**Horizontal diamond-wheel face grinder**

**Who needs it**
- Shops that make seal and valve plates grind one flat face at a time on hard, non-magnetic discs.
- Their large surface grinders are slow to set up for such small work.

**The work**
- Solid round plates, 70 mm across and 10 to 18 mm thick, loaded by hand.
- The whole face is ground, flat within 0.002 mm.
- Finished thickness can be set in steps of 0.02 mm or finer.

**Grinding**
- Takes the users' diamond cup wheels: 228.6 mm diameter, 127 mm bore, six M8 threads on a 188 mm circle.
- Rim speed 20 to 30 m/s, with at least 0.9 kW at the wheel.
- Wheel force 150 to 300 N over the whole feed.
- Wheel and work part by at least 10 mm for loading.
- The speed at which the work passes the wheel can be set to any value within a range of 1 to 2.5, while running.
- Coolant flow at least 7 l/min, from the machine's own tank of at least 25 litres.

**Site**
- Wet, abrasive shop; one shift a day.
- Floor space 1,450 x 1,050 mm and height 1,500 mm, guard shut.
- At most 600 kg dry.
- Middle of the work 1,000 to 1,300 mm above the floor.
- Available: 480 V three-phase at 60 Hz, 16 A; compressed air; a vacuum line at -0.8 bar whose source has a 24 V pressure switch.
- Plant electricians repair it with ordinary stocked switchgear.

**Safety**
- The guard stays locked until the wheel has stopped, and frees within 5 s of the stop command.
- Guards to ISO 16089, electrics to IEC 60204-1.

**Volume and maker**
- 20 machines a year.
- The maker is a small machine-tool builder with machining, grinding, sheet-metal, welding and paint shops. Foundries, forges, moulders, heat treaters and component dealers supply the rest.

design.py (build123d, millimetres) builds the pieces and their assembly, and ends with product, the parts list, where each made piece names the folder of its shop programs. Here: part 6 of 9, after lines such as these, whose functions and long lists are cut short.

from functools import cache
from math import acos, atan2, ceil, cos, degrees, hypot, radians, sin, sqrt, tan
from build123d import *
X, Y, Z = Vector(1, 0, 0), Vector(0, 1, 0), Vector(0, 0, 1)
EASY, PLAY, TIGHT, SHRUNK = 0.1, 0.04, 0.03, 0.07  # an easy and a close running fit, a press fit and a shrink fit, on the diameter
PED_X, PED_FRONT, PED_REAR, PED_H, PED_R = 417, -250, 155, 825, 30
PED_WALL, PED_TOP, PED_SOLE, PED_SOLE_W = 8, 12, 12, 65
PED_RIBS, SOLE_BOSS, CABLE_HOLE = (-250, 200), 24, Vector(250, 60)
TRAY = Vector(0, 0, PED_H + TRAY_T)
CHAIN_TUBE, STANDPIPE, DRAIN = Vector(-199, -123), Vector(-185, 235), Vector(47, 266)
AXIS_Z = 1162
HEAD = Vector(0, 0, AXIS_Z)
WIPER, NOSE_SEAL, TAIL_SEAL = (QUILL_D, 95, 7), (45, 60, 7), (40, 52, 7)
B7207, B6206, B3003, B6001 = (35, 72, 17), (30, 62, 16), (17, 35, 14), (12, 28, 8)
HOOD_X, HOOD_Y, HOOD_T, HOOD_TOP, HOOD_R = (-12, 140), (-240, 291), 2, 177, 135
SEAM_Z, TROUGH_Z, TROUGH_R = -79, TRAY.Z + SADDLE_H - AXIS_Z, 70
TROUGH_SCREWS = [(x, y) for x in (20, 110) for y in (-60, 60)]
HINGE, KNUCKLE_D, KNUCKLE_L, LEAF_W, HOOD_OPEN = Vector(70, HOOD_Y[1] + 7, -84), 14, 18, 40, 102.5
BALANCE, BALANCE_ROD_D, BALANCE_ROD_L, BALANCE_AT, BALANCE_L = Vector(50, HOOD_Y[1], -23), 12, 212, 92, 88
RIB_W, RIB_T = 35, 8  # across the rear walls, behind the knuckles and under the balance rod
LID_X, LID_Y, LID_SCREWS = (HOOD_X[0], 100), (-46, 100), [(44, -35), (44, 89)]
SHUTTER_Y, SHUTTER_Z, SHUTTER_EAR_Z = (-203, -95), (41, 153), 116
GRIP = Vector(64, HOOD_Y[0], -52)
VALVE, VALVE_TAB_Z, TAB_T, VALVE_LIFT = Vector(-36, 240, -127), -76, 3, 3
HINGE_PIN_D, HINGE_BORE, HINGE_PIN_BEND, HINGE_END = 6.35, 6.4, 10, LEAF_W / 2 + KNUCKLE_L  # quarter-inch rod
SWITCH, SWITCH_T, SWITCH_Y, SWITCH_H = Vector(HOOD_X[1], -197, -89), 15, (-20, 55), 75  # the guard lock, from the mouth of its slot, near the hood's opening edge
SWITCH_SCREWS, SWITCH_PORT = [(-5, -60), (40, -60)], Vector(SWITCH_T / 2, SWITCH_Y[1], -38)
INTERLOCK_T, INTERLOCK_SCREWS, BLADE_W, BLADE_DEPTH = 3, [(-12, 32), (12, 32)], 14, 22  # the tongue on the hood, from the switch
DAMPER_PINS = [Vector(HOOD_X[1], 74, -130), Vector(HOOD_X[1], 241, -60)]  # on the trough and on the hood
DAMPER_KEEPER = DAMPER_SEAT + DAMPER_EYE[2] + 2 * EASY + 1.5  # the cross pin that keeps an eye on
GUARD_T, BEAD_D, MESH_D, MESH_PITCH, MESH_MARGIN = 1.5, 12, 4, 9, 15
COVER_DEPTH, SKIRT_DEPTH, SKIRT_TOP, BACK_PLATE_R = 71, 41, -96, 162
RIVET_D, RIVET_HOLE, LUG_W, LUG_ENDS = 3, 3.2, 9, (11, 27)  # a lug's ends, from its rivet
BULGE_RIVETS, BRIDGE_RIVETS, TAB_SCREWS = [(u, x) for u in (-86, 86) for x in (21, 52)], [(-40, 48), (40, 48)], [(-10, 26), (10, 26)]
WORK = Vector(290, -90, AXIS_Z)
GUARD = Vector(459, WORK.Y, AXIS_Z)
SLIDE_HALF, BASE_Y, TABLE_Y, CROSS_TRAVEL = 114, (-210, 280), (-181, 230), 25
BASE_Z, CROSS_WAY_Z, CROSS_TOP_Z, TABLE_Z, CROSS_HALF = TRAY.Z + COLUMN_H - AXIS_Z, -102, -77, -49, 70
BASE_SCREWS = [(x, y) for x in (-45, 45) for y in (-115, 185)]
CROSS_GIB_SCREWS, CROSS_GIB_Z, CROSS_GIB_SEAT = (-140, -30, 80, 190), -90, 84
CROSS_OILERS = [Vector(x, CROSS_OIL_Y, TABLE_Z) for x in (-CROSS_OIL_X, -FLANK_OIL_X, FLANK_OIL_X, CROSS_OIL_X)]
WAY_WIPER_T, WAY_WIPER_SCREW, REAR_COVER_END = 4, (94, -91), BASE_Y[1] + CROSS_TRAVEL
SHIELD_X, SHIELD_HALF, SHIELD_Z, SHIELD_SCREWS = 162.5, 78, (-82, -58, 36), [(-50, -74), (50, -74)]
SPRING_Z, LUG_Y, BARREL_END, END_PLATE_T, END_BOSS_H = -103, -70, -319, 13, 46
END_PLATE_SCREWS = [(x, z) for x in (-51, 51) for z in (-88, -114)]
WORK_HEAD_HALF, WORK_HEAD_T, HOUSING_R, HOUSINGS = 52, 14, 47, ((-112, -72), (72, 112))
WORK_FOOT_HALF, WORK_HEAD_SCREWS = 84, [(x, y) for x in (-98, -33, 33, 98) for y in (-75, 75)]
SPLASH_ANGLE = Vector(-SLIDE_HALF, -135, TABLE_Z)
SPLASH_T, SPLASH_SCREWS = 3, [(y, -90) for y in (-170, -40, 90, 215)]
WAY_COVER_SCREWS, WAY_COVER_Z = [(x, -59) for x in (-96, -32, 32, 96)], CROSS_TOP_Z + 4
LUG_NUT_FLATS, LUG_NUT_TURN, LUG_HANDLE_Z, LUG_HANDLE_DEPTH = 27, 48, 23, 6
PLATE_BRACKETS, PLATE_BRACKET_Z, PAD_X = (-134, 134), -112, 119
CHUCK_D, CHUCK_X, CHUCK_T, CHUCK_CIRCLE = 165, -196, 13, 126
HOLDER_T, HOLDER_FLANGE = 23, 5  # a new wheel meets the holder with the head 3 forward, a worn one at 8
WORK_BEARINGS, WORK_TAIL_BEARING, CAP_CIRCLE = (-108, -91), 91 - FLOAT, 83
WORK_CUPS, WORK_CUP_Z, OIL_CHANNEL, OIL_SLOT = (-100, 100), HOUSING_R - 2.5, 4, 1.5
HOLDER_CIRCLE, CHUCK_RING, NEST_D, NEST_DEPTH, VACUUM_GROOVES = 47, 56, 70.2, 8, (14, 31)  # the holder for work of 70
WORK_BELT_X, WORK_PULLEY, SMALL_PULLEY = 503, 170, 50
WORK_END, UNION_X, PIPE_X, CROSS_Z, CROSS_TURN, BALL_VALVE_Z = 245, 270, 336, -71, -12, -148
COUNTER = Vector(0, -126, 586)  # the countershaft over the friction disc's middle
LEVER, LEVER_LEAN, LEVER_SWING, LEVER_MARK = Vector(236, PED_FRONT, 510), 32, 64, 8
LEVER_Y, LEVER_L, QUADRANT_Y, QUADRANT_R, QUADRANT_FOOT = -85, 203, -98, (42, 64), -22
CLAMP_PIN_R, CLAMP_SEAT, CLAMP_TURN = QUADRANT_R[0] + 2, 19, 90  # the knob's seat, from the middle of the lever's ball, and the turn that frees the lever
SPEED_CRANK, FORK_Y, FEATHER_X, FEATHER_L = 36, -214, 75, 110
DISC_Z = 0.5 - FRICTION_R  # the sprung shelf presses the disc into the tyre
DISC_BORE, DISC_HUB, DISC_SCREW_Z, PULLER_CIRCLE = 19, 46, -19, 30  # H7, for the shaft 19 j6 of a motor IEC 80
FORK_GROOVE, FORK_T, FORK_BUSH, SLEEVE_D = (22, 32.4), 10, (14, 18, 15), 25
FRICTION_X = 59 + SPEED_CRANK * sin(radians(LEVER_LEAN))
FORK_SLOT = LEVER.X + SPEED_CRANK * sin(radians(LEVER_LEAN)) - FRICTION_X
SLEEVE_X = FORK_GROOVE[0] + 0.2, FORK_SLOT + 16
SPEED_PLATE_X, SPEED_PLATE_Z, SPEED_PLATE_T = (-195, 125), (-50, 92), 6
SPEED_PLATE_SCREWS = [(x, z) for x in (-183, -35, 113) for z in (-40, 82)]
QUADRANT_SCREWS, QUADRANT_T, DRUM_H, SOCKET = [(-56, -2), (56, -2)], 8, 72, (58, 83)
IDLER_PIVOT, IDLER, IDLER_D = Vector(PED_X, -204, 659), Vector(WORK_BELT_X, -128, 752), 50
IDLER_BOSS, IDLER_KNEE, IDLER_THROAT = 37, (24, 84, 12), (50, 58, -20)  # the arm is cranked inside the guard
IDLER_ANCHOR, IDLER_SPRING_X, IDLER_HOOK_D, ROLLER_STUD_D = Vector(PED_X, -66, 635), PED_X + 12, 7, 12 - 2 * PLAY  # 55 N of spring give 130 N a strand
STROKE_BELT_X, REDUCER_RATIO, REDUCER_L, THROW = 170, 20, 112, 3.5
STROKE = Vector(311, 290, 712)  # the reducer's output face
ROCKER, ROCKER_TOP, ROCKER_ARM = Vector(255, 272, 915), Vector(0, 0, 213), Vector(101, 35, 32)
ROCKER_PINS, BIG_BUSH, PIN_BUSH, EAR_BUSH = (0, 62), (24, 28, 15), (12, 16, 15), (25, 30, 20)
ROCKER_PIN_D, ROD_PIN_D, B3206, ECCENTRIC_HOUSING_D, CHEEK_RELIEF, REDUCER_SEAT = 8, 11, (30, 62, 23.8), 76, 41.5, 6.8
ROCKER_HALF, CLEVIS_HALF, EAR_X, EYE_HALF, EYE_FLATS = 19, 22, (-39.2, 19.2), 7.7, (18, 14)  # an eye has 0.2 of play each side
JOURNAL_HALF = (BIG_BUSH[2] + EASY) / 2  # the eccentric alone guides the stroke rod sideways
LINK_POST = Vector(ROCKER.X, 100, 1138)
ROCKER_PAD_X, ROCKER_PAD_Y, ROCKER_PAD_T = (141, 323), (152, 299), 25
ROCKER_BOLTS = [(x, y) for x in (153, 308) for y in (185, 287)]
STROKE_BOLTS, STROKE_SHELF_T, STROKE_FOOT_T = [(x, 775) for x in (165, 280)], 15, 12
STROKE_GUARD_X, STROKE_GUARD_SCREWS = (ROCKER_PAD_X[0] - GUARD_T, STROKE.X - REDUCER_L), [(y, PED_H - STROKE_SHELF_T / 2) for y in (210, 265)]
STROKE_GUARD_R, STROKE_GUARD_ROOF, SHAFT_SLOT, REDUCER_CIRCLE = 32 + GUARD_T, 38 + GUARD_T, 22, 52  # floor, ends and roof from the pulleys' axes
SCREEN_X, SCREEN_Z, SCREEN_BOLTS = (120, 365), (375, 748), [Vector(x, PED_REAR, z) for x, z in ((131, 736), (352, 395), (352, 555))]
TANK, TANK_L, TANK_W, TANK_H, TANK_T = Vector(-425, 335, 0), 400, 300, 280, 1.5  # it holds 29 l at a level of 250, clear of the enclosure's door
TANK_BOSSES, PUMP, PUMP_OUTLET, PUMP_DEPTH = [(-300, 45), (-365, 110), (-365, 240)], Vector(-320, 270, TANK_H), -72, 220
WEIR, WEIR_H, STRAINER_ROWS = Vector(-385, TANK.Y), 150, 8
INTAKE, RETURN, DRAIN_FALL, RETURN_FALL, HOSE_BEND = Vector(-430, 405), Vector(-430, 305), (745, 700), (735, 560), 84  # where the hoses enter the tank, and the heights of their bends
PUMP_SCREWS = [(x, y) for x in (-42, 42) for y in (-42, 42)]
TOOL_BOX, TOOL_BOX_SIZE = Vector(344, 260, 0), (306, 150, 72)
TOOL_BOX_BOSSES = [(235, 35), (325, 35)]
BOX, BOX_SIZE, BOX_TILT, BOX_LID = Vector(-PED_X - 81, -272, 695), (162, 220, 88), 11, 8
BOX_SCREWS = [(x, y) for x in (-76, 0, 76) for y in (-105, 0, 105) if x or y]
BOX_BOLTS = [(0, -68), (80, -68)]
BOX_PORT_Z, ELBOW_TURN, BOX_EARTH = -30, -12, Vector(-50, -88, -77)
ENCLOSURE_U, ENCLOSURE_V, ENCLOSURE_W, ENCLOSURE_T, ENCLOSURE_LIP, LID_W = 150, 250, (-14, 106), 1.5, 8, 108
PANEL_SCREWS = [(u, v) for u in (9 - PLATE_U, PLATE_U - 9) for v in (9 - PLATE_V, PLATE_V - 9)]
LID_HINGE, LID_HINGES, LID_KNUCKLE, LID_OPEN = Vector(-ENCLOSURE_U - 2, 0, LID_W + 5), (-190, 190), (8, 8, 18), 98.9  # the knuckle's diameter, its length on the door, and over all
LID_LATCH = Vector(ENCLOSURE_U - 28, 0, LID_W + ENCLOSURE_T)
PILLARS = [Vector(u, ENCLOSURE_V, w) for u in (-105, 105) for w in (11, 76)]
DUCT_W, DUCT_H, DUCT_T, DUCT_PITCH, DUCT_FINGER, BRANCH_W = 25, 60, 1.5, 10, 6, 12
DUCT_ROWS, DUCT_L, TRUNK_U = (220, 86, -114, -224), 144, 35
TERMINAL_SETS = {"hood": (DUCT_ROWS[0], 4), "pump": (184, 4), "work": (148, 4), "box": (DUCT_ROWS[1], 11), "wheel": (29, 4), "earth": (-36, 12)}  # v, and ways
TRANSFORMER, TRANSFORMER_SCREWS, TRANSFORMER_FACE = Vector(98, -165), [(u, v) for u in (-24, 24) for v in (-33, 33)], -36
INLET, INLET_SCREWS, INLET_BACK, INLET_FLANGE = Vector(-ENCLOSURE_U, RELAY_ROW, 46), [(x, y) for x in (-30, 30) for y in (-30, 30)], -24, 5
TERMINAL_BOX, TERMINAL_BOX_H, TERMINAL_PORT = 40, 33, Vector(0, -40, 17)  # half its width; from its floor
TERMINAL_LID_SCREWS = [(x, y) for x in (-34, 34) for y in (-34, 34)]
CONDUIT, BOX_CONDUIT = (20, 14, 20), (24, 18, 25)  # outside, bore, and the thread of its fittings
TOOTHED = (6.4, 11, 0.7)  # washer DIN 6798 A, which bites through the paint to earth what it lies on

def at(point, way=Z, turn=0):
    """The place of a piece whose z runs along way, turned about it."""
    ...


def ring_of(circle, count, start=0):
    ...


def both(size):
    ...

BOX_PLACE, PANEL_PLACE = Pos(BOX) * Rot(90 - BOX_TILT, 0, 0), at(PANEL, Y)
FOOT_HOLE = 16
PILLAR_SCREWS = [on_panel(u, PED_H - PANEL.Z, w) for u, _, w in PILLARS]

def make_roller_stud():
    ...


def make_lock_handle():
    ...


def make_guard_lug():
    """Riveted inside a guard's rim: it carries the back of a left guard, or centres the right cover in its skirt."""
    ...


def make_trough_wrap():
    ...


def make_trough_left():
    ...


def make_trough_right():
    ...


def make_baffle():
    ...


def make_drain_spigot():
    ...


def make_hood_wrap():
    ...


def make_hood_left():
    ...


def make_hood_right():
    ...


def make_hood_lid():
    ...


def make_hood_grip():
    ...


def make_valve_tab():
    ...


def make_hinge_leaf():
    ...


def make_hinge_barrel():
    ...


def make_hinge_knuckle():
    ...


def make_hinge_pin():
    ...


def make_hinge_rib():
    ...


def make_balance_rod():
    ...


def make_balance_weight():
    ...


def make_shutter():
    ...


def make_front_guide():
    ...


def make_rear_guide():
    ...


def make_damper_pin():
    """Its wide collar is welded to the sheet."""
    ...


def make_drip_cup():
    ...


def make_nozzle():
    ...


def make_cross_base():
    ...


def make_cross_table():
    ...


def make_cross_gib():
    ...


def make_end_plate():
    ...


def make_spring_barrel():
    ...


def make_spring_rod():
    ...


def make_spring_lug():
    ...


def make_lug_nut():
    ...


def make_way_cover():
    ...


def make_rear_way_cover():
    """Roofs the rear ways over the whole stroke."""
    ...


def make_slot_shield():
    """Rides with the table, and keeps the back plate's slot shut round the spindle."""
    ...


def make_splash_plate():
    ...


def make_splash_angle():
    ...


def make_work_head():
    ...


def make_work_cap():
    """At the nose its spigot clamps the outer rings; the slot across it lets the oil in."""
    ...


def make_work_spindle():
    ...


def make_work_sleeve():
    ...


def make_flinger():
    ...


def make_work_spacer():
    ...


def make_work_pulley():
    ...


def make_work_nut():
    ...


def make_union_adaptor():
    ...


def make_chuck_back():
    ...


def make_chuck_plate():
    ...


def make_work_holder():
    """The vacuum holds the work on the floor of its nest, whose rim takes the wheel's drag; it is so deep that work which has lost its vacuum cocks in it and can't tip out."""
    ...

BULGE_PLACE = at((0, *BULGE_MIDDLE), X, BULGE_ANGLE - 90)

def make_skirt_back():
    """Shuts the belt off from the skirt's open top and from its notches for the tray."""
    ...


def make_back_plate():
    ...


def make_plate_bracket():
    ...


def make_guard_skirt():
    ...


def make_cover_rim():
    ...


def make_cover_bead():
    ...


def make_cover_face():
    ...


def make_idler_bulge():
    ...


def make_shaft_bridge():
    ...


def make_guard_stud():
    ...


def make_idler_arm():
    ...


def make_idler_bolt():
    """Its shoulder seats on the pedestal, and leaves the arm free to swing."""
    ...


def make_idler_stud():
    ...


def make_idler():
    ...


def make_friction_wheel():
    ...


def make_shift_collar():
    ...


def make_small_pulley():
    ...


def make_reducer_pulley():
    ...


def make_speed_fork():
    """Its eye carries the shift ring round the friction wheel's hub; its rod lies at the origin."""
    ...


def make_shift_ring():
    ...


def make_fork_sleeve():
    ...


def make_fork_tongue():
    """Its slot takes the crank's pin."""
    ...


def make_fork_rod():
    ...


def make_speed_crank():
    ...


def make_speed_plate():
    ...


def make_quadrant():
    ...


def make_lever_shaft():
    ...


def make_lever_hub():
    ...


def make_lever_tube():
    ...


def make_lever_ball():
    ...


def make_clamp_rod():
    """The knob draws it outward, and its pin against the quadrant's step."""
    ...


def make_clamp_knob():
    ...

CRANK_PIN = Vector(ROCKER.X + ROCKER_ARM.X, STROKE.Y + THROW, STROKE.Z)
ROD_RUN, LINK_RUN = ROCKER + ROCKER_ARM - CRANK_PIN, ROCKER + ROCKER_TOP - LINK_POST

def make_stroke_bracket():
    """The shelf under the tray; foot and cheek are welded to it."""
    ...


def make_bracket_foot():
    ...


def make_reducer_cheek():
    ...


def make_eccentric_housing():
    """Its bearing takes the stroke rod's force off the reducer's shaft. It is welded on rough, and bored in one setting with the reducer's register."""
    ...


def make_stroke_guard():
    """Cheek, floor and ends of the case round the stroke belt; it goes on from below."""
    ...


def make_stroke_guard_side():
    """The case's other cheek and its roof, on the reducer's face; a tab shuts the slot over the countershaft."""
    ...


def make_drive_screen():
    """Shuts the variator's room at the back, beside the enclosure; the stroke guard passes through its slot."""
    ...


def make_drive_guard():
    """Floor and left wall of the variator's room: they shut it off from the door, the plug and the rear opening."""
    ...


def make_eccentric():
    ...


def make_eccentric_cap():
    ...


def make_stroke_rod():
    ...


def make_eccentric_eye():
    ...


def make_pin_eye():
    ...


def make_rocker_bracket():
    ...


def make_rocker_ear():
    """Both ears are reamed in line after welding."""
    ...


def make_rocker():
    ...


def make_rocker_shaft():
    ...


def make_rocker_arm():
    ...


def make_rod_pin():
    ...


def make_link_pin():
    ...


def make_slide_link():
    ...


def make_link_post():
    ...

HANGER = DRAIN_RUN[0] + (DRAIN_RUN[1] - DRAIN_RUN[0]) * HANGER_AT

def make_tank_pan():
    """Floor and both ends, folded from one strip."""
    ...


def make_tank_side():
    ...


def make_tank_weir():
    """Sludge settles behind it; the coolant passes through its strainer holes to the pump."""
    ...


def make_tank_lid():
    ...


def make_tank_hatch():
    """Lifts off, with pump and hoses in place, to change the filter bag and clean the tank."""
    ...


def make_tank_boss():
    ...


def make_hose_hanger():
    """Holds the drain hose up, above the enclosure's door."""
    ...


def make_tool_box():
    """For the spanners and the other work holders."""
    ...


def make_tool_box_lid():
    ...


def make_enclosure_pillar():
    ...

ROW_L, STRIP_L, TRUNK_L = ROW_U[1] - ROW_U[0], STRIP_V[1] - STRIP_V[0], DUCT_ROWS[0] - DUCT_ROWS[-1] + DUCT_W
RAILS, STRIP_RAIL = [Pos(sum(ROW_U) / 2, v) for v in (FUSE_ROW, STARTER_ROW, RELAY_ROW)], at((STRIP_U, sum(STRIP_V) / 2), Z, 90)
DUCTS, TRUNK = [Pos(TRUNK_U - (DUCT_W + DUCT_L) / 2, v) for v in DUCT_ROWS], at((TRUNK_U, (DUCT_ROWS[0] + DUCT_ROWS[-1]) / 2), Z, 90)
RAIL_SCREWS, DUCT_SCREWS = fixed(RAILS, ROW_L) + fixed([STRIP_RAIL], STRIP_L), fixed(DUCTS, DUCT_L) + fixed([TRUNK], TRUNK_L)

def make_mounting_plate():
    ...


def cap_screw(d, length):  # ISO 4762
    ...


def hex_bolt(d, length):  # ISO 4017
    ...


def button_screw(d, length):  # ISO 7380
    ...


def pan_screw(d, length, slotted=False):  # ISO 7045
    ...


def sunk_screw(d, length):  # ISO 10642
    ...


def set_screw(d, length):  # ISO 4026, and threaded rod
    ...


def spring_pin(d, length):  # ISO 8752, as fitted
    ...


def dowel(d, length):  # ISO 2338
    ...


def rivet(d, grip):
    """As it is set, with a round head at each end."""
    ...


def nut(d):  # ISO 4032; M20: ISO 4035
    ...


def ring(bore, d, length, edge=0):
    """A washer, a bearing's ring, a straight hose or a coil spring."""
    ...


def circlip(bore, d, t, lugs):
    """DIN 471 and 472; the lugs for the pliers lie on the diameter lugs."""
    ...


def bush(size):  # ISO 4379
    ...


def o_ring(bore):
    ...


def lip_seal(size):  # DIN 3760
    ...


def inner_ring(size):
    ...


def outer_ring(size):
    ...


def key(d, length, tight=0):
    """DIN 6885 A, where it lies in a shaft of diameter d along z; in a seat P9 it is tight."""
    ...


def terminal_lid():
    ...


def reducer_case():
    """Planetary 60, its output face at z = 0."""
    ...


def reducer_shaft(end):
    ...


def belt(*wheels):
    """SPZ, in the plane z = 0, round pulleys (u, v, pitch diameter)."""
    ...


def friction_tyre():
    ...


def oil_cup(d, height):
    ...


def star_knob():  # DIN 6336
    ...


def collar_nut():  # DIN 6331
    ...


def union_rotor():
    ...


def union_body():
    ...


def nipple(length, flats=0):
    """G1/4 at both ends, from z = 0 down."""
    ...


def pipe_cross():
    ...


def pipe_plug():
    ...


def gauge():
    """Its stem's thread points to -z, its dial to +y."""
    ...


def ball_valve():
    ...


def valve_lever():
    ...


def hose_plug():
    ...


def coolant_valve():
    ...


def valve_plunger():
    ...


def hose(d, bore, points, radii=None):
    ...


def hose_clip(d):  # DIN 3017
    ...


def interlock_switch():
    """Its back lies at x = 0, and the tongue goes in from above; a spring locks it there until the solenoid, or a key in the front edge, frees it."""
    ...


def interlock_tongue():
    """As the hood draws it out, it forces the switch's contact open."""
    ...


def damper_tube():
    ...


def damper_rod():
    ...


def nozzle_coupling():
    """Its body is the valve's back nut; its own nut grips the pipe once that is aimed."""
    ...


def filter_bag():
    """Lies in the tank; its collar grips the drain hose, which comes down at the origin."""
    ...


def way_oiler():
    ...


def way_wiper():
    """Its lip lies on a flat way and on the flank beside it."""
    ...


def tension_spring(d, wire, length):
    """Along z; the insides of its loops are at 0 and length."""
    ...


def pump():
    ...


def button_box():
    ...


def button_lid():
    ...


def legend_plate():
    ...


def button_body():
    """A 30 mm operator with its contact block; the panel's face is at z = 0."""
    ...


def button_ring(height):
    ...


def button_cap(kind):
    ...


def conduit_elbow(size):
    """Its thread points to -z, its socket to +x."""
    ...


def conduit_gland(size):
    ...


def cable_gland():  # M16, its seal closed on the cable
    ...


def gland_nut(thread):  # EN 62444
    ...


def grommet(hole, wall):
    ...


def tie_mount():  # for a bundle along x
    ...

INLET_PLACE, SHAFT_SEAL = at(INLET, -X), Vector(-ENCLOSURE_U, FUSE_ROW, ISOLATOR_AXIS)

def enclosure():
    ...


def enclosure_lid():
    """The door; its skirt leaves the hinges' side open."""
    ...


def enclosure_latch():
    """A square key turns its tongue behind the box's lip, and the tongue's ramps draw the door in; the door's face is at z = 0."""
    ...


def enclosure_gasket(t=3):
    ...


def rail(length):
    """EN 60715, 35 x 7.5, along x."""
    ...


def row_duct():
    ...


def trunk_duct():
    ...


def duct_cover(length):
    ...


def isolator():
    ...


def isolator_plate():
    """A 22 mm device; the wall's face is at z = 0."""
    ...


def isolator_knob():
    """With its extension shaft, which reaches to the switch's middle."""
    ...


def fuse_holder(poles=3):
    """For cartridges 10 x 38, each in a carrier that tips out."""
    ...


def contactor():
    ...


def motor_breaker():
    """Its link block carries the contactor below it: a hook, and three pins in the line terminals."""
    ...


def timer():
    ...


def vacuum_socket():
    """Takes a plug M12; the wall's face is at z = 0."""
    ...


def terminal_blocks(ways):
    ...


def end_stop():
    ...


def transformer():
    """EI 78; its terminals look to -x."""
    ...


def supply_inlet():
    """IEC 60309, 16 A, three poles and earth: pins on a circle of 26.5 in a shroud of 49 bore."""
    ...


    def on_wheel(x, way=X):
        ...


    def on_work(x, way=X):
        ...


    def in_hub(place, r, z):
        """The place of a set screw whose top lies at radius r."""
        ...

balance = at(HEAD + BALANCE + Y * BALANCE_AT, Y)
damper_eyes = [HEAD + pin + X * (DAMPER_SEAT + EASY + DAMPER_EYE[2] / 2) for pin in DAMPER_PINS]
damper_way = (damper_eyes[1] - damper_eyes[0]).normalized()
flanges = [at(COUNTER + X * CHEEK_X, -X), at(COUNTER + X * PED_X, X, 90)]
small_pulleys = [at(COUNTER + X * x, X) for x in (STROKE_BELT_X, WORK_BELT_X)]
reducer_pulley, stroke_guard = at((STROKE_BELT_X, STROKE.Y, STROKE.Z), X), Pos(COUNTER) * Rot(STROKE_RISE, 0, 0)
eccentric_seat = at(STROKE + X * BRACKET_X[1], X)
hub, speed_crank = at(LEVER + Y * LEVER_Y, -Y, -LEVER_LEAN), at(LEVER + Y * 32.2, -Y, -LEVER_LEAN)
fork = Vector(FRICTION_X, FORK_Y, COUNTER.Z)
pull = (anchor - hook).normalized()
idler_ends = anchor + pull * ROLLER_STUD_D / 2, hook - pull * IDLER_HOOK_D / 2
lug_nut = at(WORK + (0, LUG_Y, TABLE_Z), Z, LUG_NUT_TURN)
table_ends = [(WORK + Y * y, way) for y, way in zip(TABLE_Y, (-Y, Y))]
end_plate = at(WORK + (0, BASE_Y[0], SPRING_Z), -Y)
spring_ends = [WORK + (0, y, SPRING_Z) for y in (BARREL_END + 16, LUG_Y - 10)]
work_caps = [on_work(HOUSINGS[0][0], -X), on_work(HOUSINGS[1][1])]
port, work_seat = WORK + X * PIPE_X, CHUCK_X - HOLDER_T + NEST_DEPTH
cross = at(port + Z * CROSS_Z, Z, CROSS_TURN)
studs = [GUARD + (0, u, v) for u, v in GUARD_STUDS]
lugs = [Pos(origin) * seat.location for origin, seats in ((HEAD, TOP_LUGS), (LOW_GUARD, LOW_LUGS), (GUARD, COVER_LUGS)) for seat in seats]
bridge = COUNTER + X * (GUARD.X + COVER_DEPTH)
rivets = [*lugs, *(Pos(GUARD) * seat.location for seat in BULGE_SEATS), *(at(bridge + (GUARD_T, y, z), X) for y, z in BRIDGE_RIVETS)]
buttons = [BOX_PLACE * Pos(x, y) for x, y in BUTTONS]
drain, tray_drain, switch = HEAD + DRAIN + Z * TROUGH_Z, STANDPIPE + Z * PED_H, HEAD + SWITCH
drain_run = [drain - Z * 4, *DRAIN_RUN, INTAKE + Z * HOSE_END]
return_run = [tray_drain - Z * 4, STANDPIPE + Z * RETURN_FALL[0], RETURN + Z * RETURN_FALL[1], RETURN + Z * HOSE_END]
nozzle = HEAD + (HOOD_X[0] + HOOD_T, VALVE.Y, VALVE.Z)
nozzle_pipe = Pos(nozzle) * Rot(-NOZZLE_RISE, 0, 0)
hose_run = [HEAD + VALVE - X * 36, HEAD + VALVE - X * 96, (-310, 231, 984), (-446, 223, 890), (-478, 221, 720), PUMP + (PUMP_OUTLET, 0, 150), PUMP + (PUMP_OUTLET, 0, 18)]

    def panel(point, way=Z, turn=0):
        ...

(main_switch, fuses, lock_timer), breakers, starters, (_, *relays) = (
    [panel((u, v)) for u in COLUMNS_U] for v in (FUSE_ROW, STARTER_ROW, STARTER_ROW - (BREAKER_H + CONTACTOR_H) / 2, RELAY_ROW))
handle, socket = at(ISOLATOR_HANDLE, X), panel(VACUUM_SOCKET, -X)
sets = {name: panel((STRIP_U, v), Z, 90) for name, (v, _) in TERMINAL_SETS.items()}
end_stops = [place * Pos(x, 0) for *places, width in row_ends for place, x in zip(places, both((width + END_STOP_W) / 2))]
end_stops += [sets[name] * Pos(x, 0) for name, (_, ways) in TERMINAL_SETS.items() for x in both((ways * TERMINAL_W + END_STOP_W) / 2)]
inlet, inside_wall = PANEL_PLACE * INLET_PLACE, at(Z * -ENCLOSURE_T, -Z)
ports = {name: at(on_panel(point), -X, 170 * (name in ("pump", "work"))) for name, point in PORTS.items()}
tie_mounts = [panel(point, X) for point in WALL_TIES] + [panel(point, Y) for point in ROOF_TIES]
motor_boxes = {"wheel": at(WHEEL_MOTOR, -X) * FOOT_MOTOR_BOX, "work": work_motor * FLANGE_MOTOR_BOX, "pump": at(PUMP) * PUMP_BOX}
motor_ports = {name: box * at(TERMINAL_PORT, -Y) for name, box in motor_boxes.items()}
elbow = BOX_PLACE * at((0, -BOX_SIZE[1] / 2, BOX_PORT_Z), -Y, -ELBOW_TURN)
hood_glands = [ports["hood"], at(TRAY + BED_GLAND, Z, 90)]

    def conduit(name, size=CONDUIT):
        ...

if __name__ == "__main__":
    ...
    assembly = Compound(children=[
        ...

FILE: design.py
        *[flange * Pos(x, 0, 11) * hex_bolt(10, 25) for flange in flanges for x in both(45)],  # Flange bolt
        *[in_hub(flange, 15, 29.5) * set_screw(5, 5) for flange in flanges],  # Small set screw
        at(COUNTER + X * FEATHER_X, X) * key(20, FEATHER_L, tight=0.02),  # Feather key-1
        at(COUNTER + X * FRICTION_X, X) * make_friction_wheel(),  # Friction wheel-1
        at(COUNTER + X * FRICTION_X, X) * friction_tyre(),  # Friction tyre-1
        at(COUNTER + X * (FRICTION_X + FORK_GROOVE[1]), X) * make_shift_collar(),  # Shift collar-1
        *[place * make_small_pulley() for place in small_pulleys],  # Small pulley
        *[place * Pos(0, 0, 7) * key(20, 28) for place in small_pulleys],  # Small pulley key
        *[in_hub(place, 20, 17) * set_screw(6, 10) for place in small_pulleys],  # Set screw
        at(fork) * make_speed_fork(),  # Speed fork-1
        at(COUNTER + X * (FRICTION_X + SLEEVE_X[0]), X) * make_shift_ring(),  # Shift ring-1
        at(fork, X) * make_fork_sleeve(),  # Fork sleeve-1
        at(fork + X * FORK_SLOT) * make_fork_tongue(),  # Fork tongue-1
        *[at(fork + X * x, way) * bush(FORK_BUSH) for x, way in zip(SLEEVE_X, (X, -X))],  # Fork bush
        at((0, FORK_Y, COUNTER.Z), X) * make_fork_rod(),  # Fork rod-1
        speed_crank * make_speed_crank(),  # Speed crank-1
        speed_crank * Pos(0, SPEED_CRANK, -10) * dowel(10, 24),  # Fork pin-1
        in_hub(speed_crank, -18, 7) * spring_pin(5, 36),  # Speed crank pin-1
        at(LEVER, -Y) * make_speed_plate(),  # Speed plate-1
        *[at(LEVER + (x, -SPEED_PLATE_T, z), -Y) * sunk_screw(6, 25) for x, z in SPEED_PLATE_SCREWS],  # Countersunk screw
        at(LEVER + Y * QUADRANT_Y, -Y) * make_quadrant(),  # Quadrant-1
        *[at(LEVER + (x, QUADRANT_Y - 8, z), -Y) * sunk_screw(5, 16) for x, z in QUADRANT_SCREWS],  # Quadrant screw
        at(LEVER, -Y, -LEVER_LEAN) * make_lever_shaft(),  # Lever shaft-1
        hub * make_lever_hub(),  # Lever hub-1
        hub * at((0, 0, 0), Y) * make_lever_tube(),  # Lever tube-1
        hub * at((0, LEVER_L, 0), Y) * make_lever_ball(),  # Lever ball-1
        hub * at((0, 0, 0), Y) * make_clamp_rod(),  # Clamp rod-1
        hub * at((0, LEVER_L + CLAMP_SEAT, 0), Y) * make_clamp_knob(),  # Clamp knob-1
        hub * Pos(0, CLAMP_PIN_R, -3.5) * spring_pin(4, 20),  # Clamp pin-1
        hub * at((0, 17, 0), Y) * ring(6, 7.6, 19),  # Clamp spring-1
        at(IDLER_PIVOT, X) * make_idler_arm(),  # Idler arm-1
        *[at(IDLER_PIVOT + X * x, way) * bush(FORK_BUSH) for x, way in ((0, X), (IDLER_BOSS, -X))],  # Fork bush
        at(IDLER_PIVOT, X) * make_idler_bolt(),  # Idler bolt-1
        at(IDLER_ANCHOR, X) * make_roller_stud(),  # Roller stud-2
        at(idler_ends[0], -pull) * tension_spring(16, 2, (idler_ends[1] - idler_ends[0]).length),  # Idler spring-1
        at(IDLER, X) * make_idler_stud(),  # Idler stud-1
        *[at(IDLER + X * x, X) * inner_ring(B6001) for x in (-B6001[2], 0)],  # Idler bearing inner
        *[at(IDLER + X * x, X) * outer_ring(B6001) for x in (-B6001[2], 0)],  # Idler bearing outer
        at(IDLER, X) * make_idler(),  # Idler-1
        at(IDLER + X * 8, X) * circlip(11.5, 15, 1, 14.4),  # Stud circlip-1
        at(IDLER + X * 8, X) * circlip(24.4, 29.4, 1.2, 23.4),  # Idler circlip-1
        at((WORK_BELT_X, 0, 0), X) * belt((WORK.Y, AXIS_Z, WORK_PULLEY), (IDLER.Y, IDLER.Z, -IDLER_D - 4), (COUNTER.Y, COUNTER.Z, SMALL_PULLEY)),  # Work belt-1
        at(STROKE) * make_stroke_bracket(),  # Stroke bracket-1
        at(STROKE) * make_bracket_foot(),  # Bracket foot-1
        at(STROKE) * make_reducer_cheek(),  # Reducer cheek-1
        eccentric_seat * make_eccentric_housing(),  # Eccentric housing-1
        Location() * make_drive_screen(),  # Drive screen-1
        Location() * make_drive_guard(),  # Drive guard-1
        *[at((x, PED_REAR + STROKE_FOOT_T, z), Y) * cap_screw(8, 30) for x, z in STROKE_BOLTS],  # Bracket screw
        at(STROKE, X) * reducer_case(),  # Reducer case-1
        at(STROKE, X) * reducer_shaft(35),  # Reducer output-1
        at(STROKE - X * REDUCER_L, -X) * reducer_shaft(39),  # Reducer input-1
        *[at(STROKE + (REDUCER_SEAT, y, z), X) * cap_screw(5, 16) for y, z in ring_of(REDUCER_CIRCLE, 4, 45)],  # Reducer screw
        reducer_pulley * make_reducer_pulley(),  # Reducer pulley-1
        in_hub(reducer_pulley, 17, 17) * set_screw(6, 10),  # Set screw-7
        at((STROKE_BELT_X, 0, 0), X) * belt((STROKE.Y, STROKE.Z, SMALL_PULLEY), (COUNTER.Y, COUNTER.Z, SMALL_PULLEY)),  # Stroke belt-1
        at(STROKE, X) * make_eccentric(),  # Eccentric-1
        eccentric_seat * inner_ring(B3206),  # Eccentric bearing inner-1
        eccentric_seat * outer_ring(B3206),  # Eccentric bearing outer-1
        at(CRANK_PIN + X * JOURNAL_HALF, X) * make_eccentric_cap(),  # Eccentric cap-1
        at(CRANK_PIN, ROD_RUN) * make_stroke_rod(),  # Stroke rod-1
        Plane(CRANK_PIN, ROD_RUN, X).location * make_eccentric_eye(),  # Eccentric eye-1
        Plane(ROCKER + ROCKER_ARM, -ROD_RUN, X).location * make_pin_eye(),  # Pin eye-3
        at(CRANK_PIN - X * 7.5, X) * bush(BIG_BUSH),  # Eccentric bush-1
        *[at(point - X * 7.5, X) * bush(PIN_BUSH) for point in (ROCKER + ROCKER_ARM, ROCKER + ROCKER_TOP, LINK_POST)],  # Pin bush
        at(ROCKER) * make_rocker_bracket(),  # Rocker bracket-1
        *[at(ROCKER + X * x, X) * make_rocker_ear() for x in EAR_X],  # Rocker ear
        *[at(ROCKER + X * x, X) * bush(EAR_BUSH) for x in EAR_X],  # Ear bush
        *[at((x, y, TRAY.Z + ROCKER_PAD_T)) * cap_screw(8, 40) for x, y in ROCKER_BOLTS],  # Rocker screw
        at(ROCKER) * make_rocker(),  # Rocker-1
        at(ROCKER, X) * make_rocker_shaft(),  # Rocker shaft-1
        at(ROCKER) * make_rocker_arm(),  # Rocker arm-1
        *[at(ROCKER + (x, -25, 0), Y) * spring_pin(ROCKER_PIN_D, 50) for x in ROCKER_PINS],  # Rocker pin
        at(ROCKER + ROCKER_ARM - X * EYE_HALF, X) * make_rod_pin(),  # Rod pin-3
        Plane(LINK_POST, LINK_RUN, X).location * make_slide_link(),  # Slide link-1
        *[at(point, -X) * make_link_pin() for point in (ROCKER + ROCKER_TOP, LINK_POST)],  # Link pin
        at(LINK_POST) * make_link_post(),  # Link post-1
        at(WORK) * make_cross_base(),  # Cross base-1
        *[at(WORK + (x, y, CROSS_TOP_Z - 13)) * cap_screw(10, 50) for x, y in BASE_SCREWS],  # Cross base screw
        at(WORK) * make_cross_table(),  # Cross table-1
        at(WORK) * make_cross_gib(),  # Cross gib-1
        *[at(WORK + point) * way_oiler() for point in CROSS_OILERS],  # Way oiler
        *[at(WORK + (CROSS_GIB_SEAT + 20, y, CROSS_GIB_Z), X) * set_screw(6, 20) for y in CROSS_GIB_SCREWS],  # Gib screw
        *[at(WORK + (SLIDE_HALF, y, CROSS_GIB_Z), X) * set_screw(6, 10) for y in CROSS_GIB_SCREWS],  # Set screw
        in_hub(at(COUNTER + Z * DISC_Z), 19.5, DISC_SCREW_Z) * set_screw(6, 10),  # Set screw-12
        end_plate * make_end_plate(),  # End plate-1
        *[end_plate * Pos(x, z - SPRING_Z, END_PLATE_T - 6) * cap_screw(6, 20) for x, z in END_PLATE_SCREWS],  # Flange screw
        end_plate * Pos(0, 0, 16) * make_spring_barrel(),  # Spring barrel-1
        at(WORK + (0, BARREL_END, SPRING_Z), Y) * make_spring_rod(),  # Spring rod-1
        at(spring_ends[0], Y) * ring(17, 22, spring_ends[1].Y - spring_ends[0].Y),  # Slide spring-1
        at(WORK + (0, LUG_Y, SPRING_Z)) * make_spring_lug(),  # Spring lug-1
        lug_nut * make_lug_nut(),  # Lug nut-1
        lug_nut * at((0, LUG_HANDLE_DEPTH - LUG_NUT_FLATS / 2 - 4, LUG_HANDLE_Z), -Y) * make_lock_handle(),  # Lock handle-3
        at(WORK) * make_way_cover(),  # Way cover-1
        *[at(WORK + (x, TABLE_Y[0] - 3, z), -Y) * pan_screw(5, 12) for x, z in WAY_COVER_SCREWS],  # Guard screw
        on_work(-SLIDE_HALF - SPLASH_T) * make_splash_plate(),  # Splash plate-1
        *[at(WORK + (-SLIDE_HALF - SPLASH_T, y, z), -X) * pan_screw(5, 12) for y, z in SPLASH_SCREWS],  # Guard screw
        at(WORK + SPLASH_ANGLE) * make_splash_angle(),  # Splash angle-1
        at(WORK + SPLASH_ANGLE + (FOOT_HOLE, 0, SPLASH_T)) * pan_screw(5, 12),  # Guard screw-11
        at(WORK) * make_rear_way_cover(),  # Rear way cover-1
        *[at(WORK + (x, TABLE_Y[1] + GUARD_T, z), Y) * pan_screw(5, 12) for x, z in WAY_COVER_SCREWS],  # Guard screw
        *[at(face + way * WAY_WIPER_T / 2, Z, turn) * way_wiper() for face, way in table_ends for turn in (180, 0)],  # Way wiper
        *[at(face + way * WAY_WIPER_T + (x, 0, WAY_WIPER_SCREW[1]), way) * pan_screw(5, 12) for face, way in table_ends for x in both(WAY_WIPER_SCREW[0])],  # Guard screw
        at(WORK) * make_slot_shield(),  # Slot shield-1
        *[at(WORK + (SLIDE_HALF + GUARD_T, y, z), X) * pan_screw(5, 12) for y, z in SHIELD_SCREWS],  # Guard screw
        at(WORK) * make_work_head(),  # Work head-1
        *[at(WORK + (x, y, TABLE_Z)) * cap_screw(6, 25) for x, y in WORK_HEAD_SCREWS],  # Cap screw
        *[at(WORK + (x, 0, WORK_CUP_Z)) * oil_cup(22, 35) for x in WORK_CUPS],  # Work oil cup
        *[place * make_work_cap() for place in work_caps],  # Work cap
        *[place * Pos(0, 0, -2) * lip_seal(NOSE_SEAL) for place in work_caps],  # Spindle seal
        *[place * Pos(x, y, 8) * cap_screw(4, 16) for place in work_caps for x, y in ring_of(CAP_CIRCLE, 4, 45)],  # Work cap screw
        on_work(0) * make_work_spindle(),  # Work spindle-1
        *[on_work(x) * inner_ring(B7207) for x in WORK_BEARINGS],  # Spindle bearing inner
        *[on_work(x) * outer_ring(B7207) for x in WORK_BEARINGS],  # Spindle bearing outer
        on_work(WORK_TAIL_BEARING) * inner_ring(B7207),  # Work tail inner-1
        on_work(WORK_TAIL_BEARING) * outer_ring(B7207),  # Work tail outer-1
        on_work(WORK_TAIL_BEARING, -X) * ring(61, 71, 3),  # Work wave spring-1
        on_work(WORK_BEARINGS[1] + B7207[2]) * make_work_sleeve(),  # Work sleeve-1
        on_work(HOUSINGS[0][1] + 7) * make_flinger(),  # Flinger-1
        on_work(WORK_TAIL_BEARING + B7207[2]) * make_work_spacer(),  # Work spacer-1
        on_work(WORK_BELT_X - WORK.X - 1) * key(35, 16),  # Work pulley key-1
        on_work(WORK_BELT_X - WORK.X, -X) * make_work_pulley(),  # Work pulley-1
        on_work(WORK_BELT_X - WORK.X + 10) * make_work_nut(),  # Work nut-1
        on_work(CHUCK_X) * make_chuck_back(),  # Chuck back-1
        on_work(CHUCK_X) * make_chuck_plate(),  # Chuck plate-1
        *[on_work(x) * o_ring(CHUCK_RING) for x in (CHUCK_X + CHUCK_T + 0.75, CHUCK_X - 0.75)],  # Chuck ring
        *[at(WORK + (CHUCK_X + 8.5, y, z), -X) * cap_screw(8, 16) for y, z in ring_of(CHUCK_CIRCLE, 4, 15)],  # Chuck screw
        on_work(CHUCK_X - HOLDER_T) * make_work_holder(),  # Work holder-1
        *[at(WORK + (work_seat, y, z), -X) * sunk_screw(4, 25) for y, z in ring_of(HOLDER_CIRCLE, 3)],  # Holder screw

        on_work(WORK_END) * make_union_adaptor(),  # Union adaptor-1
        on_work(WORK_END + 0.75) * o_ring(20),  # Adaptor ring-1
        on_work(UNION_X) * union_rotor(),  # Union rotor-1
        on_work(UNION_X) * union_body(),  # Union body-1
        *[at(port + Z * z) * nipple(45, 17) for z in (-11, CROSS_Z - 14.5)],  # Nipple
        cross * pipe_cross(),  # Pipe cross-1
        cross * at(Y * -25, -Y) * gauge(),  # Vacuum gauge-1
        cross * at(Y * 25, Y) * pipe_plug(),  # Pipe plug-1
        at(port + Z * BALL_VALVE_Z) * ball_valve(),  # Ball valve-1
        at(port + Z * BALL_VALVE_Z) * valve_lever(),  # Valve lever-1
        at(port + Z * (BALL_VALVE_Z - 18)) * nipple(75),  # Vacuum pipe-1
        at(port + Z * (BALL_VALVE_Z - 83)) * hose_plug(),  # Hose plug-1
        at(GUARD - X * 3, X) * make_back_plate(),  # Back plate-1
        *[at(WORK + (PAD_X, y, PLATE_BRACKET_Z)) * make_plate_bracket() for y in PLATE_BRACKETS],  # Plate bracket
        *[at(WORK + (PAD_X + 2, y, PLATE_BRACKET_Z), X) * hex_bolt(6, 12) for y in PLATE_BRACKETS],  # Casing bolt
        *[at(point + Y * GUARD_T, Y) * hex_bolt(6, 12) for point in SCREEN_BOLTS],  # Casing bolt
        at(GUARD) * make_guard_skirt(),  # Guard skirt-1
        at(GUARD) * make_skirt_back(),  # Skirt back-1
        at(GUARD) * make_cover_rim(),  # Cover rim-1
        at(GUARD) * make_cover_bead(),  # Cover bead-1
        at(GUARD + X * (COVER_DEPTH - GUARD_T), X) * make_cover_face(),  # Cover face-1
        Pos(GUARD) * BULGE_PLACE * make_idler_bulge(),  # Idler bulge-1
        at(bridge) * make_shaft_bridge(),  # Shaft bridge-1
        *[place * Pos(0, 0, -GUARD_T - EASY / 2) * make_guard_lug() for place in lugs],  # Guard lug
        *[place * rivet(RIVET_D, 2 * GUARD_T) for place in rivets],  # Guard rivet
        *[at((PED_X, stud.Y, stud.Z), X) * make_guard_stud() for stud in studs],  # Guard stud
        at(studs[0] + X * COVER_DEPTH, X) * collar_nut(),  # Guard nut-1
        at(studs[1] + X * COVER_DEPTH, X) * star_knob(),  # Star knob-1
        at(HEAD) * make_trough_wrap(),  # Trough wrap-1
        on_wheel(HOOD_X[0]) * make_trough_left(),  # Trough left-1
        on_wheel(HOOD_X[1] - HOOD_T) * make_trough_right(),  # Trough right-1
        on_wheel(HOOD_X[0] + HOOD_T) * make_baffle(),  # Baffle-1
        *[at(HEAD + (x, y, TROUGH_Z + HOOD_T)) * ring(6.2, 12, 1) for x, y in TROUGH_SCREWS],  # Trough washer
        *[at(HEAD + (x, y, TROUGH_Z + HOOD_T + 1)) * hex_bolt(6, 12) for x, y in TROUGH_SCREWS],  # Casing bolt
        at(switch) * interlock_switch(),  # Hood switch body-1
        *[at(switch + (-HOOD_T, y, z), -X) * hex_bolt(6, 12) for y, z in SWITCH_SCREWS],  # Casing bolt
        *[at(point, -Z) * make_drain_spigot() for point in (drain, tray_drain)],  # Drain spigot
        at(HANGER, INTAKE - DRAIN) * make_hose_hanger(),  # Hose hanger-1
        Location() * hose(28, 22, drain_run, HOSE_BEND),  # Drain hose-1
        Location() * hose(28, 22, return_run, HOSE_BEND),  # Return hose-1
        *[at(point - Z * 26, Z, 80) * hose_clip(28) for point in (drain, tray_drain)],  # Drain clip
        at(HEAD) * make_hood_wrap(),  # Hood wrap-1
        on_wheel(HOOD_X[0]) * make_hood_left(),  # Hood left-1
        on_wheel(HOOD_X[1] - HOOD_T) * make_hood_right(),  # Hood right-1
        at(HEAD + Z * HOOD_TOP) * make_hood_lid(),  # Hood lid-1
        *[at(HEAD + (x, y, HOOD_TOP + 4)) * pan_screw(5, 12) for x, y in LID_SCREWS],  # Guard screw
        *[at(HEAD + (x, y, HOOD_TOP - HOOD_T), -Z) * nut(5) for x, y in LID_SCREWS],  # Lid nut
        at(HEAD + GRIP) * make_hood_grip(),  # Hood grip-1
        at(HEAD + (HOOD_X[0], VALVE.Y, VALVE_TAB_Z)) * make_valve_tab(),  # Valve tab-1
        *[at(HEAD + (HOOD_X[0] - TAB_T, VALVE.Y + y, VALVE_TAB_Z + z), -X) * button_screw(3, 6) for y, z in TAB_SCREWS],  # Plate screw
        at(HEAD + SWITCH) * interlock_tongue(),  # Interlock tongue-1
        *[at(HEAD + SWITCH + (INTERLOCK_T, y, z), X) * pan_screw(5, 12) for y, z in INTERLOCK_SCREWS],  # Guard screw
        *[at(HEAD + SWITCH + (-HOOD_T, y, z), -X) * nut(5) for y, z in INTERLOCK_SCREWS],  # Lid nut
        at(HEAD + HINGE) * make_hinge_leaf(),  # Hinge leaf-1
        at(HEAD + HINGE + X * (EASY - LEAF_W / 2), X) * make_hinge_barrel(),  # Hinge barrel-1
        *[at(HEAD + HINGE + X * (side * LEAF_W / 2), X * side) * make_hinge_knuckle() for side in (-1, 1)],  # Hinge knuckle
        at(HEAD + HINGE) * make_hinge_pin(),  # Hinge pin-1
        *[at(HEAD + HINGE + (x, 0, -HINGE_PIN_D / 2 - 5), -Z) * set_screw(5, 5) for x in both(HINGE_END - KNUCKLE_L / 2)],  # Small set screw
        *[at(HEAD + (0, HOOD_Y[1] - HOOD_T, z)) * make_hinge_rib() for z in (HINGE.Z + RIB_T / 2, BALANCE.Z - BALANCE_ROD_D / 2)],  # Hinge rib
        at(HEAD + BALANCE, Y) * make_balance_rod(),  # Balance rod-1
        balance * make_balance_weight(),  # Balance weight-1
        balance * at((0, -BALANCE_ROD_D / 2 - 20, BALANCE_L / 2), -Y) * set_screw(8, 20),  # Large set screw-5
        *[at(HEAD + pin, X) * make_damper_pin() for pin in DAMPER_PINS],  # Damper pin
        Plane(damper_eyes[0], X, damper_way).location * damper_tube(),  # Damper tube-1
        Plane(damper_eyes[1], X, -damper_way).location * damper_rod(),  # Damper rod-1
        at(HEAD + X * (HOOD_X[0] - 0.2)) * make_shutter(),  # Shutter-1
        at(HEAD + (HOOD_X[0], SHUTTER_Y[0], SHUTTER_Z[0])) * make_front_guide(),  # Front guide-1
        at(HEAD + (HOOD_X[0], SHUTTER_Y[1], SHUTTER_Z[0])) * make_rear_guide(),  # Rear guide-1
        at(HEAD + (HOOD_X[0], sum(SHUTTER_Y) / 2, SHUTTER_Z[0] - 1), -X) * make_drip_cup(),  # Drip cup-1
        at(HEAD + VALVE) * coolant_valve(),  # Coolant valve-1
        at(HEAD + VALVE) * valve_plunger(),  # Valve plunger-1
        at(nozzle, X) * nozzle_coupling(),  # Nozzle coupling-1
        nozzle_pipe * make_nozzle(),  # Nozzle-1
        Location() * hose(22, 16, hose_run),  # Coolant hose-1
        *[at(point, way) * hose_clip(22) for point, way in ((hose_run[0] - X * 6, -X), (hose_run[-1] + Z * 6, Z))],  # Hose clip
        stroke_guard * make_stroke_guard(),  # Stroke guard-1
        *[at((STROKE_GUARD_X[0], y, z), -X) * pan_screw(5, 12) for y, z in STROKE_GUARD_SCREWS],  # Guard screw
        stroke_guard * make_stroke_guard_side(),  # Stroke guard side-1
        *[at(STROKE + (-REDUCER_L - GUARD_T, y, z), -X) * pan_screw(5, 12) for y, z in ring_of(REDUCER_CIRCLE, 4, 45)],  # Guard screw
        at(TANK) * Rot(0, 0, 90) * make_tank_pan(),  # Tank pan-1
        *[at(TANK + Y * (side * (TANK_W / 2 - 2 * TANK_T)), Y * side) * make_tank_side() for side in (-1, 1)],  # Tank side
        at(WEIR, X) * make_tank_weir(),  # Tank weir-1
        at(TANK) * make_tank_lid(),  # Tank lid-1
        at(TANK) * make_tank_hatch(),  # Tank hatch-1
        at(INTAKE) * filter_bag(),  # Filter bag-1
        at(TOOL_BOX) * make_tool_box(),  # Tool box-1
        at(TOOL_BOX + Z * TOOL_BOX_SIZE[2], -Z) * make_tool_box_lid(),  # Tool box lid-1
        *[at((x, PED_REAR, z), Y) * make_tank_boss() for x, z in TANK_BOSSES + TOOL_BOX_BOSSES],  # Tank boss
        *[at((x, PED_REAR - PED_WALL, z), -Y) * hex_bolt(8, 20) for x, z in TANK_BOSSES + TOOL_BOX_BOSSES],  # Mounting bolt
        at(PUMP) * pump(),  # Pump-1
        *[at(PUMP + (x, y, z)) * ring(*TOOTHED) for z in (-TANK_T - TOOTHED[2], 8) for x, y in PUMP_SCREWS],  # Toothed washer
        *[at(PUMP + (x, y, 8 + TOOTHED[2])) * nut(6) for x, y in PUMP_SCREWS],  # Plain nut
        *[at(PUMP + (x, y, -TANK_T - TOOTHED[2]), -Z) * cap_screw(6, 20) for x, y in PUMP_SCREWS],  # Flange screw
        PANEL_PLACE * enclosure(),  # Enclosure-1
        PANEL_PLACE * enclosure_lid(),  # Enclosure lid-1
        PANEL_PLACE * enclosure_gasket(),  # Enclosure gasket-1
        panel(LID_LATCH) * enclosure_latch(),  # Enclosure latch-1
        *[panel(LID_HINGE + Y * (v - LID_KNUCKLE[2] / 2), Y) * spring_pin(3, 18) for v in LID_HINGES],  # Cross pin
        *[at(HEAD + pin + (DAMPER_KEEPER, 0, -9)) * spring_pin(3, 18) for pin in DAMPER_PINS],  # Cross pin
        *[panel(point, Y) * make_enclosure_pillar() for point in PILLARS],  # Enclosure pillar
        *[at(point) * sunk_screw(6, 25) for point in PILLAR_SCREWS],  # Countersunk screw
        *[panel(point, Y) * inside_wall * hex_bolt(6, 12) for point in PILLARS],  # Casing bolt
        PANEL_PLACE * make_mounting_plate(),  # Mounting plate-1
        *[panel(point) * pan_screw(5, 12) for point in PANEL_SCREWS],  # Guard screw
        *[PANEL_PLACE * place * rail(ROW_L) for place in RAILS],  # Mounting rail
        PANEL_PLACE * STRIP_RAIL * rail(STRIP_L),  # Terminal rail-1
        *[panel(point + Z) * pan_screw(4, 6) for point in RAIL_SCREWS],  # Device screw
        *[PANEL_PLACE * place * row_duct() for place in DUCTS],  # Row duct
        PANEL_PLACE * TRUNK * trunk_duct(),  # Trunk duct-1
        *[PANEL_PLACE * place * duct_cover(DUCT_L) for place in DUCTS],  # Row duct cover
        PANEL_PLACE * TRUNK * duct_cover(TRUNK_L),  # Trunk duct cover-1
        *[panel(point + Z * DUCT_T) * pan_screw(4, 6) for point in DUCT_SCREWS],  # Device screw
        main_switch * isolator(),  # Isolator-1
        handle * isolator_plate(),  # Isolator plate-1
        handle * isolator_knob(),  # Isolator knob-1
        panel(SHAFT_SEAL, -X) * grommet(12, ENCLOSURE_T),  # Shaft grommet-1
        fuses * fuse_holder(),  # Control fuses-1
        lock_timer * timer(),  # Lock timer-1
        *[place * contactor() for place in starters],  # Contactor
        breakers[0] * motor_breaker(),  # Wheel breaker-1
        breakers[1] * motor_breaker(),  # Work breaker-1
        breakers[2] * motor_breaker(),  # Pump breaker-1
        *[place * contactor() for place in relays],  # Control relay
        sets["box"] * terminal_blocks(TERMINAL_SETS["box"][1]),  # Control terminals-1
        *[sets[name] * terminal_blocks(TERMINAL_SETS[name][1]) for name in (*motor_boxes, "hood")],  # Motor terminals
        sets["earth"] * terminal_blocks(TERMINAL_SETS["earth"][1]),  # Earth bar-1
        *[place * end_stop() for place in end_stops],  # End stop
        panel(TRANSFORMER) * transformer(),  # Transformer-1
        *[panel(TRANSFORMER + (u, v, 2)) * pan_screw(4, 6) for u, v in TRANSFORMER_SCREWS],  # Device screw
        inlet * supply_inlet(),  # Supply inlet-1
        *[inlet * Pos(x, y, INLET_FLANGE) * pan_screw(5, 12) for x, y in INLET_SCREWS],  # Guard screw
        *[inlet * Pos(x, y) * inside_wall * nut(5) for x, y in INLET_SCREWS],  # Lid nut
        socket * vacuum_socket(),  # Vacuum socket-1
        *[place * tie_mount() for place in tie_mounts],  # Tie mount
        *[box * Pos(0, 0, TERMINAL_BOX_H) * terminal_lid() for box in motor_boxes.values()],  # Terminal lid
        *[box * Pos(x, y, TERMINAL_BOX_H + 3) * pan_screw(4, 12, slotted=True) for box in motor_boxes.values() for x, y in TERMINAL_LID_SCREWS],  # Box screw
        BOX_PLACE * button_box(),  # Button box-1
        BOX_PLACE * button_lid(),  # Button lid-1
        *[BOX_PLACE * Pos(x, y, -4) * pan_screw(4, 12, slotted=True) for x, y in BOX_SCREWS],  # Box screw
        *[BOX_PLACE * at((BOX_SIZE[0] / 2 - 3, y, z), -X) * hex_bolt(6, 12) for y, z in BOX_BOLTS],  # Casing bolt
        BOX_PLACE * Pos(BOX_EARTH) * ring(4.3, 8, 0.5),  # Earth washer-1
        BOX_PLACE * Pos(BOX_EARTH + Z * 1.3) * pan_screw(4, 6),  # Device screw-25
        *[buttons[k] * legend_plate() for k in (0, 2, 4, 5)],  # Legend plate
        *[buttons[k] * legend_plate() for k in (1, 3)],  # Stop legend plate
        buttons[0] * button_ring(44),  # Lamp guard-1
        *[place * button_ring(14) for place in buttons[1:]],  # Button ring
        buttons[0] * button_body(),  # Control button body-1
        buttons[0] * button_cap("lens"),  # Control button cap-1
        buttons[1] * button_body(),  # Emergency button body-1
        buttons[1] * button_cap("mushroom"),  # Emergency button cap-1
        buttons[2] * button_body(),  # Start button body-1
        buttons[2] * button_cap("flush"),  # Start button cap-1
        buttons[3] * button_body(),  # Stop button body-1
        buttons[3] * button_cap("flush"),  # Stop button cap-1
        buttons[4] * button_body(),  # Motor selector body-1
        buttons[4] * button_cap("selector"),  # Motor selector cap-1
        buttons[5] * button_body(),  # Coolant selector body-1
        buttons[5] * button_cap("selector"),  # Coolant selector cap-1
        elbow * conduit_elbow(BOX_CONDUIT),  # Conduit elbow-1
        *[ports[name] * conduit_elbow(CONDUIT) for name in ("work", "pump")],  # Enclosure elbow
        *[place * conduit_gland(CONDUIT) for place in (*motor_ports.values(), ports["wheel"])],  # Conduit gland
        ports["box"] * conduit_gland(BOX_CONDUIT),  # Box conduit gland-1
        *[ports[name] * inside_wall * gland_nut(CONDUIT[2]) for name in motor_boxes],  # Conduit locknut
        ports["box"] * inside_wall * gland_nut(BOX_CONDUIT[2]),  # Box conduit locknut-1
        Location() * conduit("box", BOX_CONDUIT),  # Box conduit-1
        Location() * conduit("wheel"),  # Wheel conduit-1
        Location() * conduit("work"),  # Motor conduit-1
        Location() * conduit("pump"),  # Pump conduit-1
        *[place * cable_gland() for place in (*hood_glands, ports["earth"])],  # Cable gland
        *[place * inside_wall * gland_nut(16) for place in (ports["hood"], ports["earth"], socket)],  # Gland locknut
        at(CABLE_HOLE + Z * PED_H) * grommet(25, PED_TOP),  # Cable grommet-1
    ])

    BLUE, DARK, BLACK, BRIGHT, GREY = "#48a6c2 paint", "#5c3a26 steel", "blackened steel", "steel", "#9ba1a1 paint"
    IRON, MILD, SHAFT = "cast iron GJL-300", "mild steel S235", "steel C45"
    PUSH_BUTTONS, SELECTORS = ("Control button", "Emergency button", "Start button", "Stop button"), ("Motor selector", "Coolant selector")
    pieces, counts = {}, {}

    def enter(names, **entry):
        """Lists pieces; "4 Pin" is a piece with four copies."""
        for name in names.split(", "):
            count, name = name.split(" ", 1) if name[0].isdigit() else (1, name)
            pieces[name], counts[name] = dict(entry), int(count)
            if "bought" not in entry:
                pieces[name]["folder"] = name.lower().replace(" ", "_")

    def made(material, finish, names):
        enter(names, material=material, finish=finish)

    def unit(names, bought, grams, finish=BRIGHT, material="steel", **more):
        enter(names, bought=bought, grams=grams, finish=finish, material=material, **more)
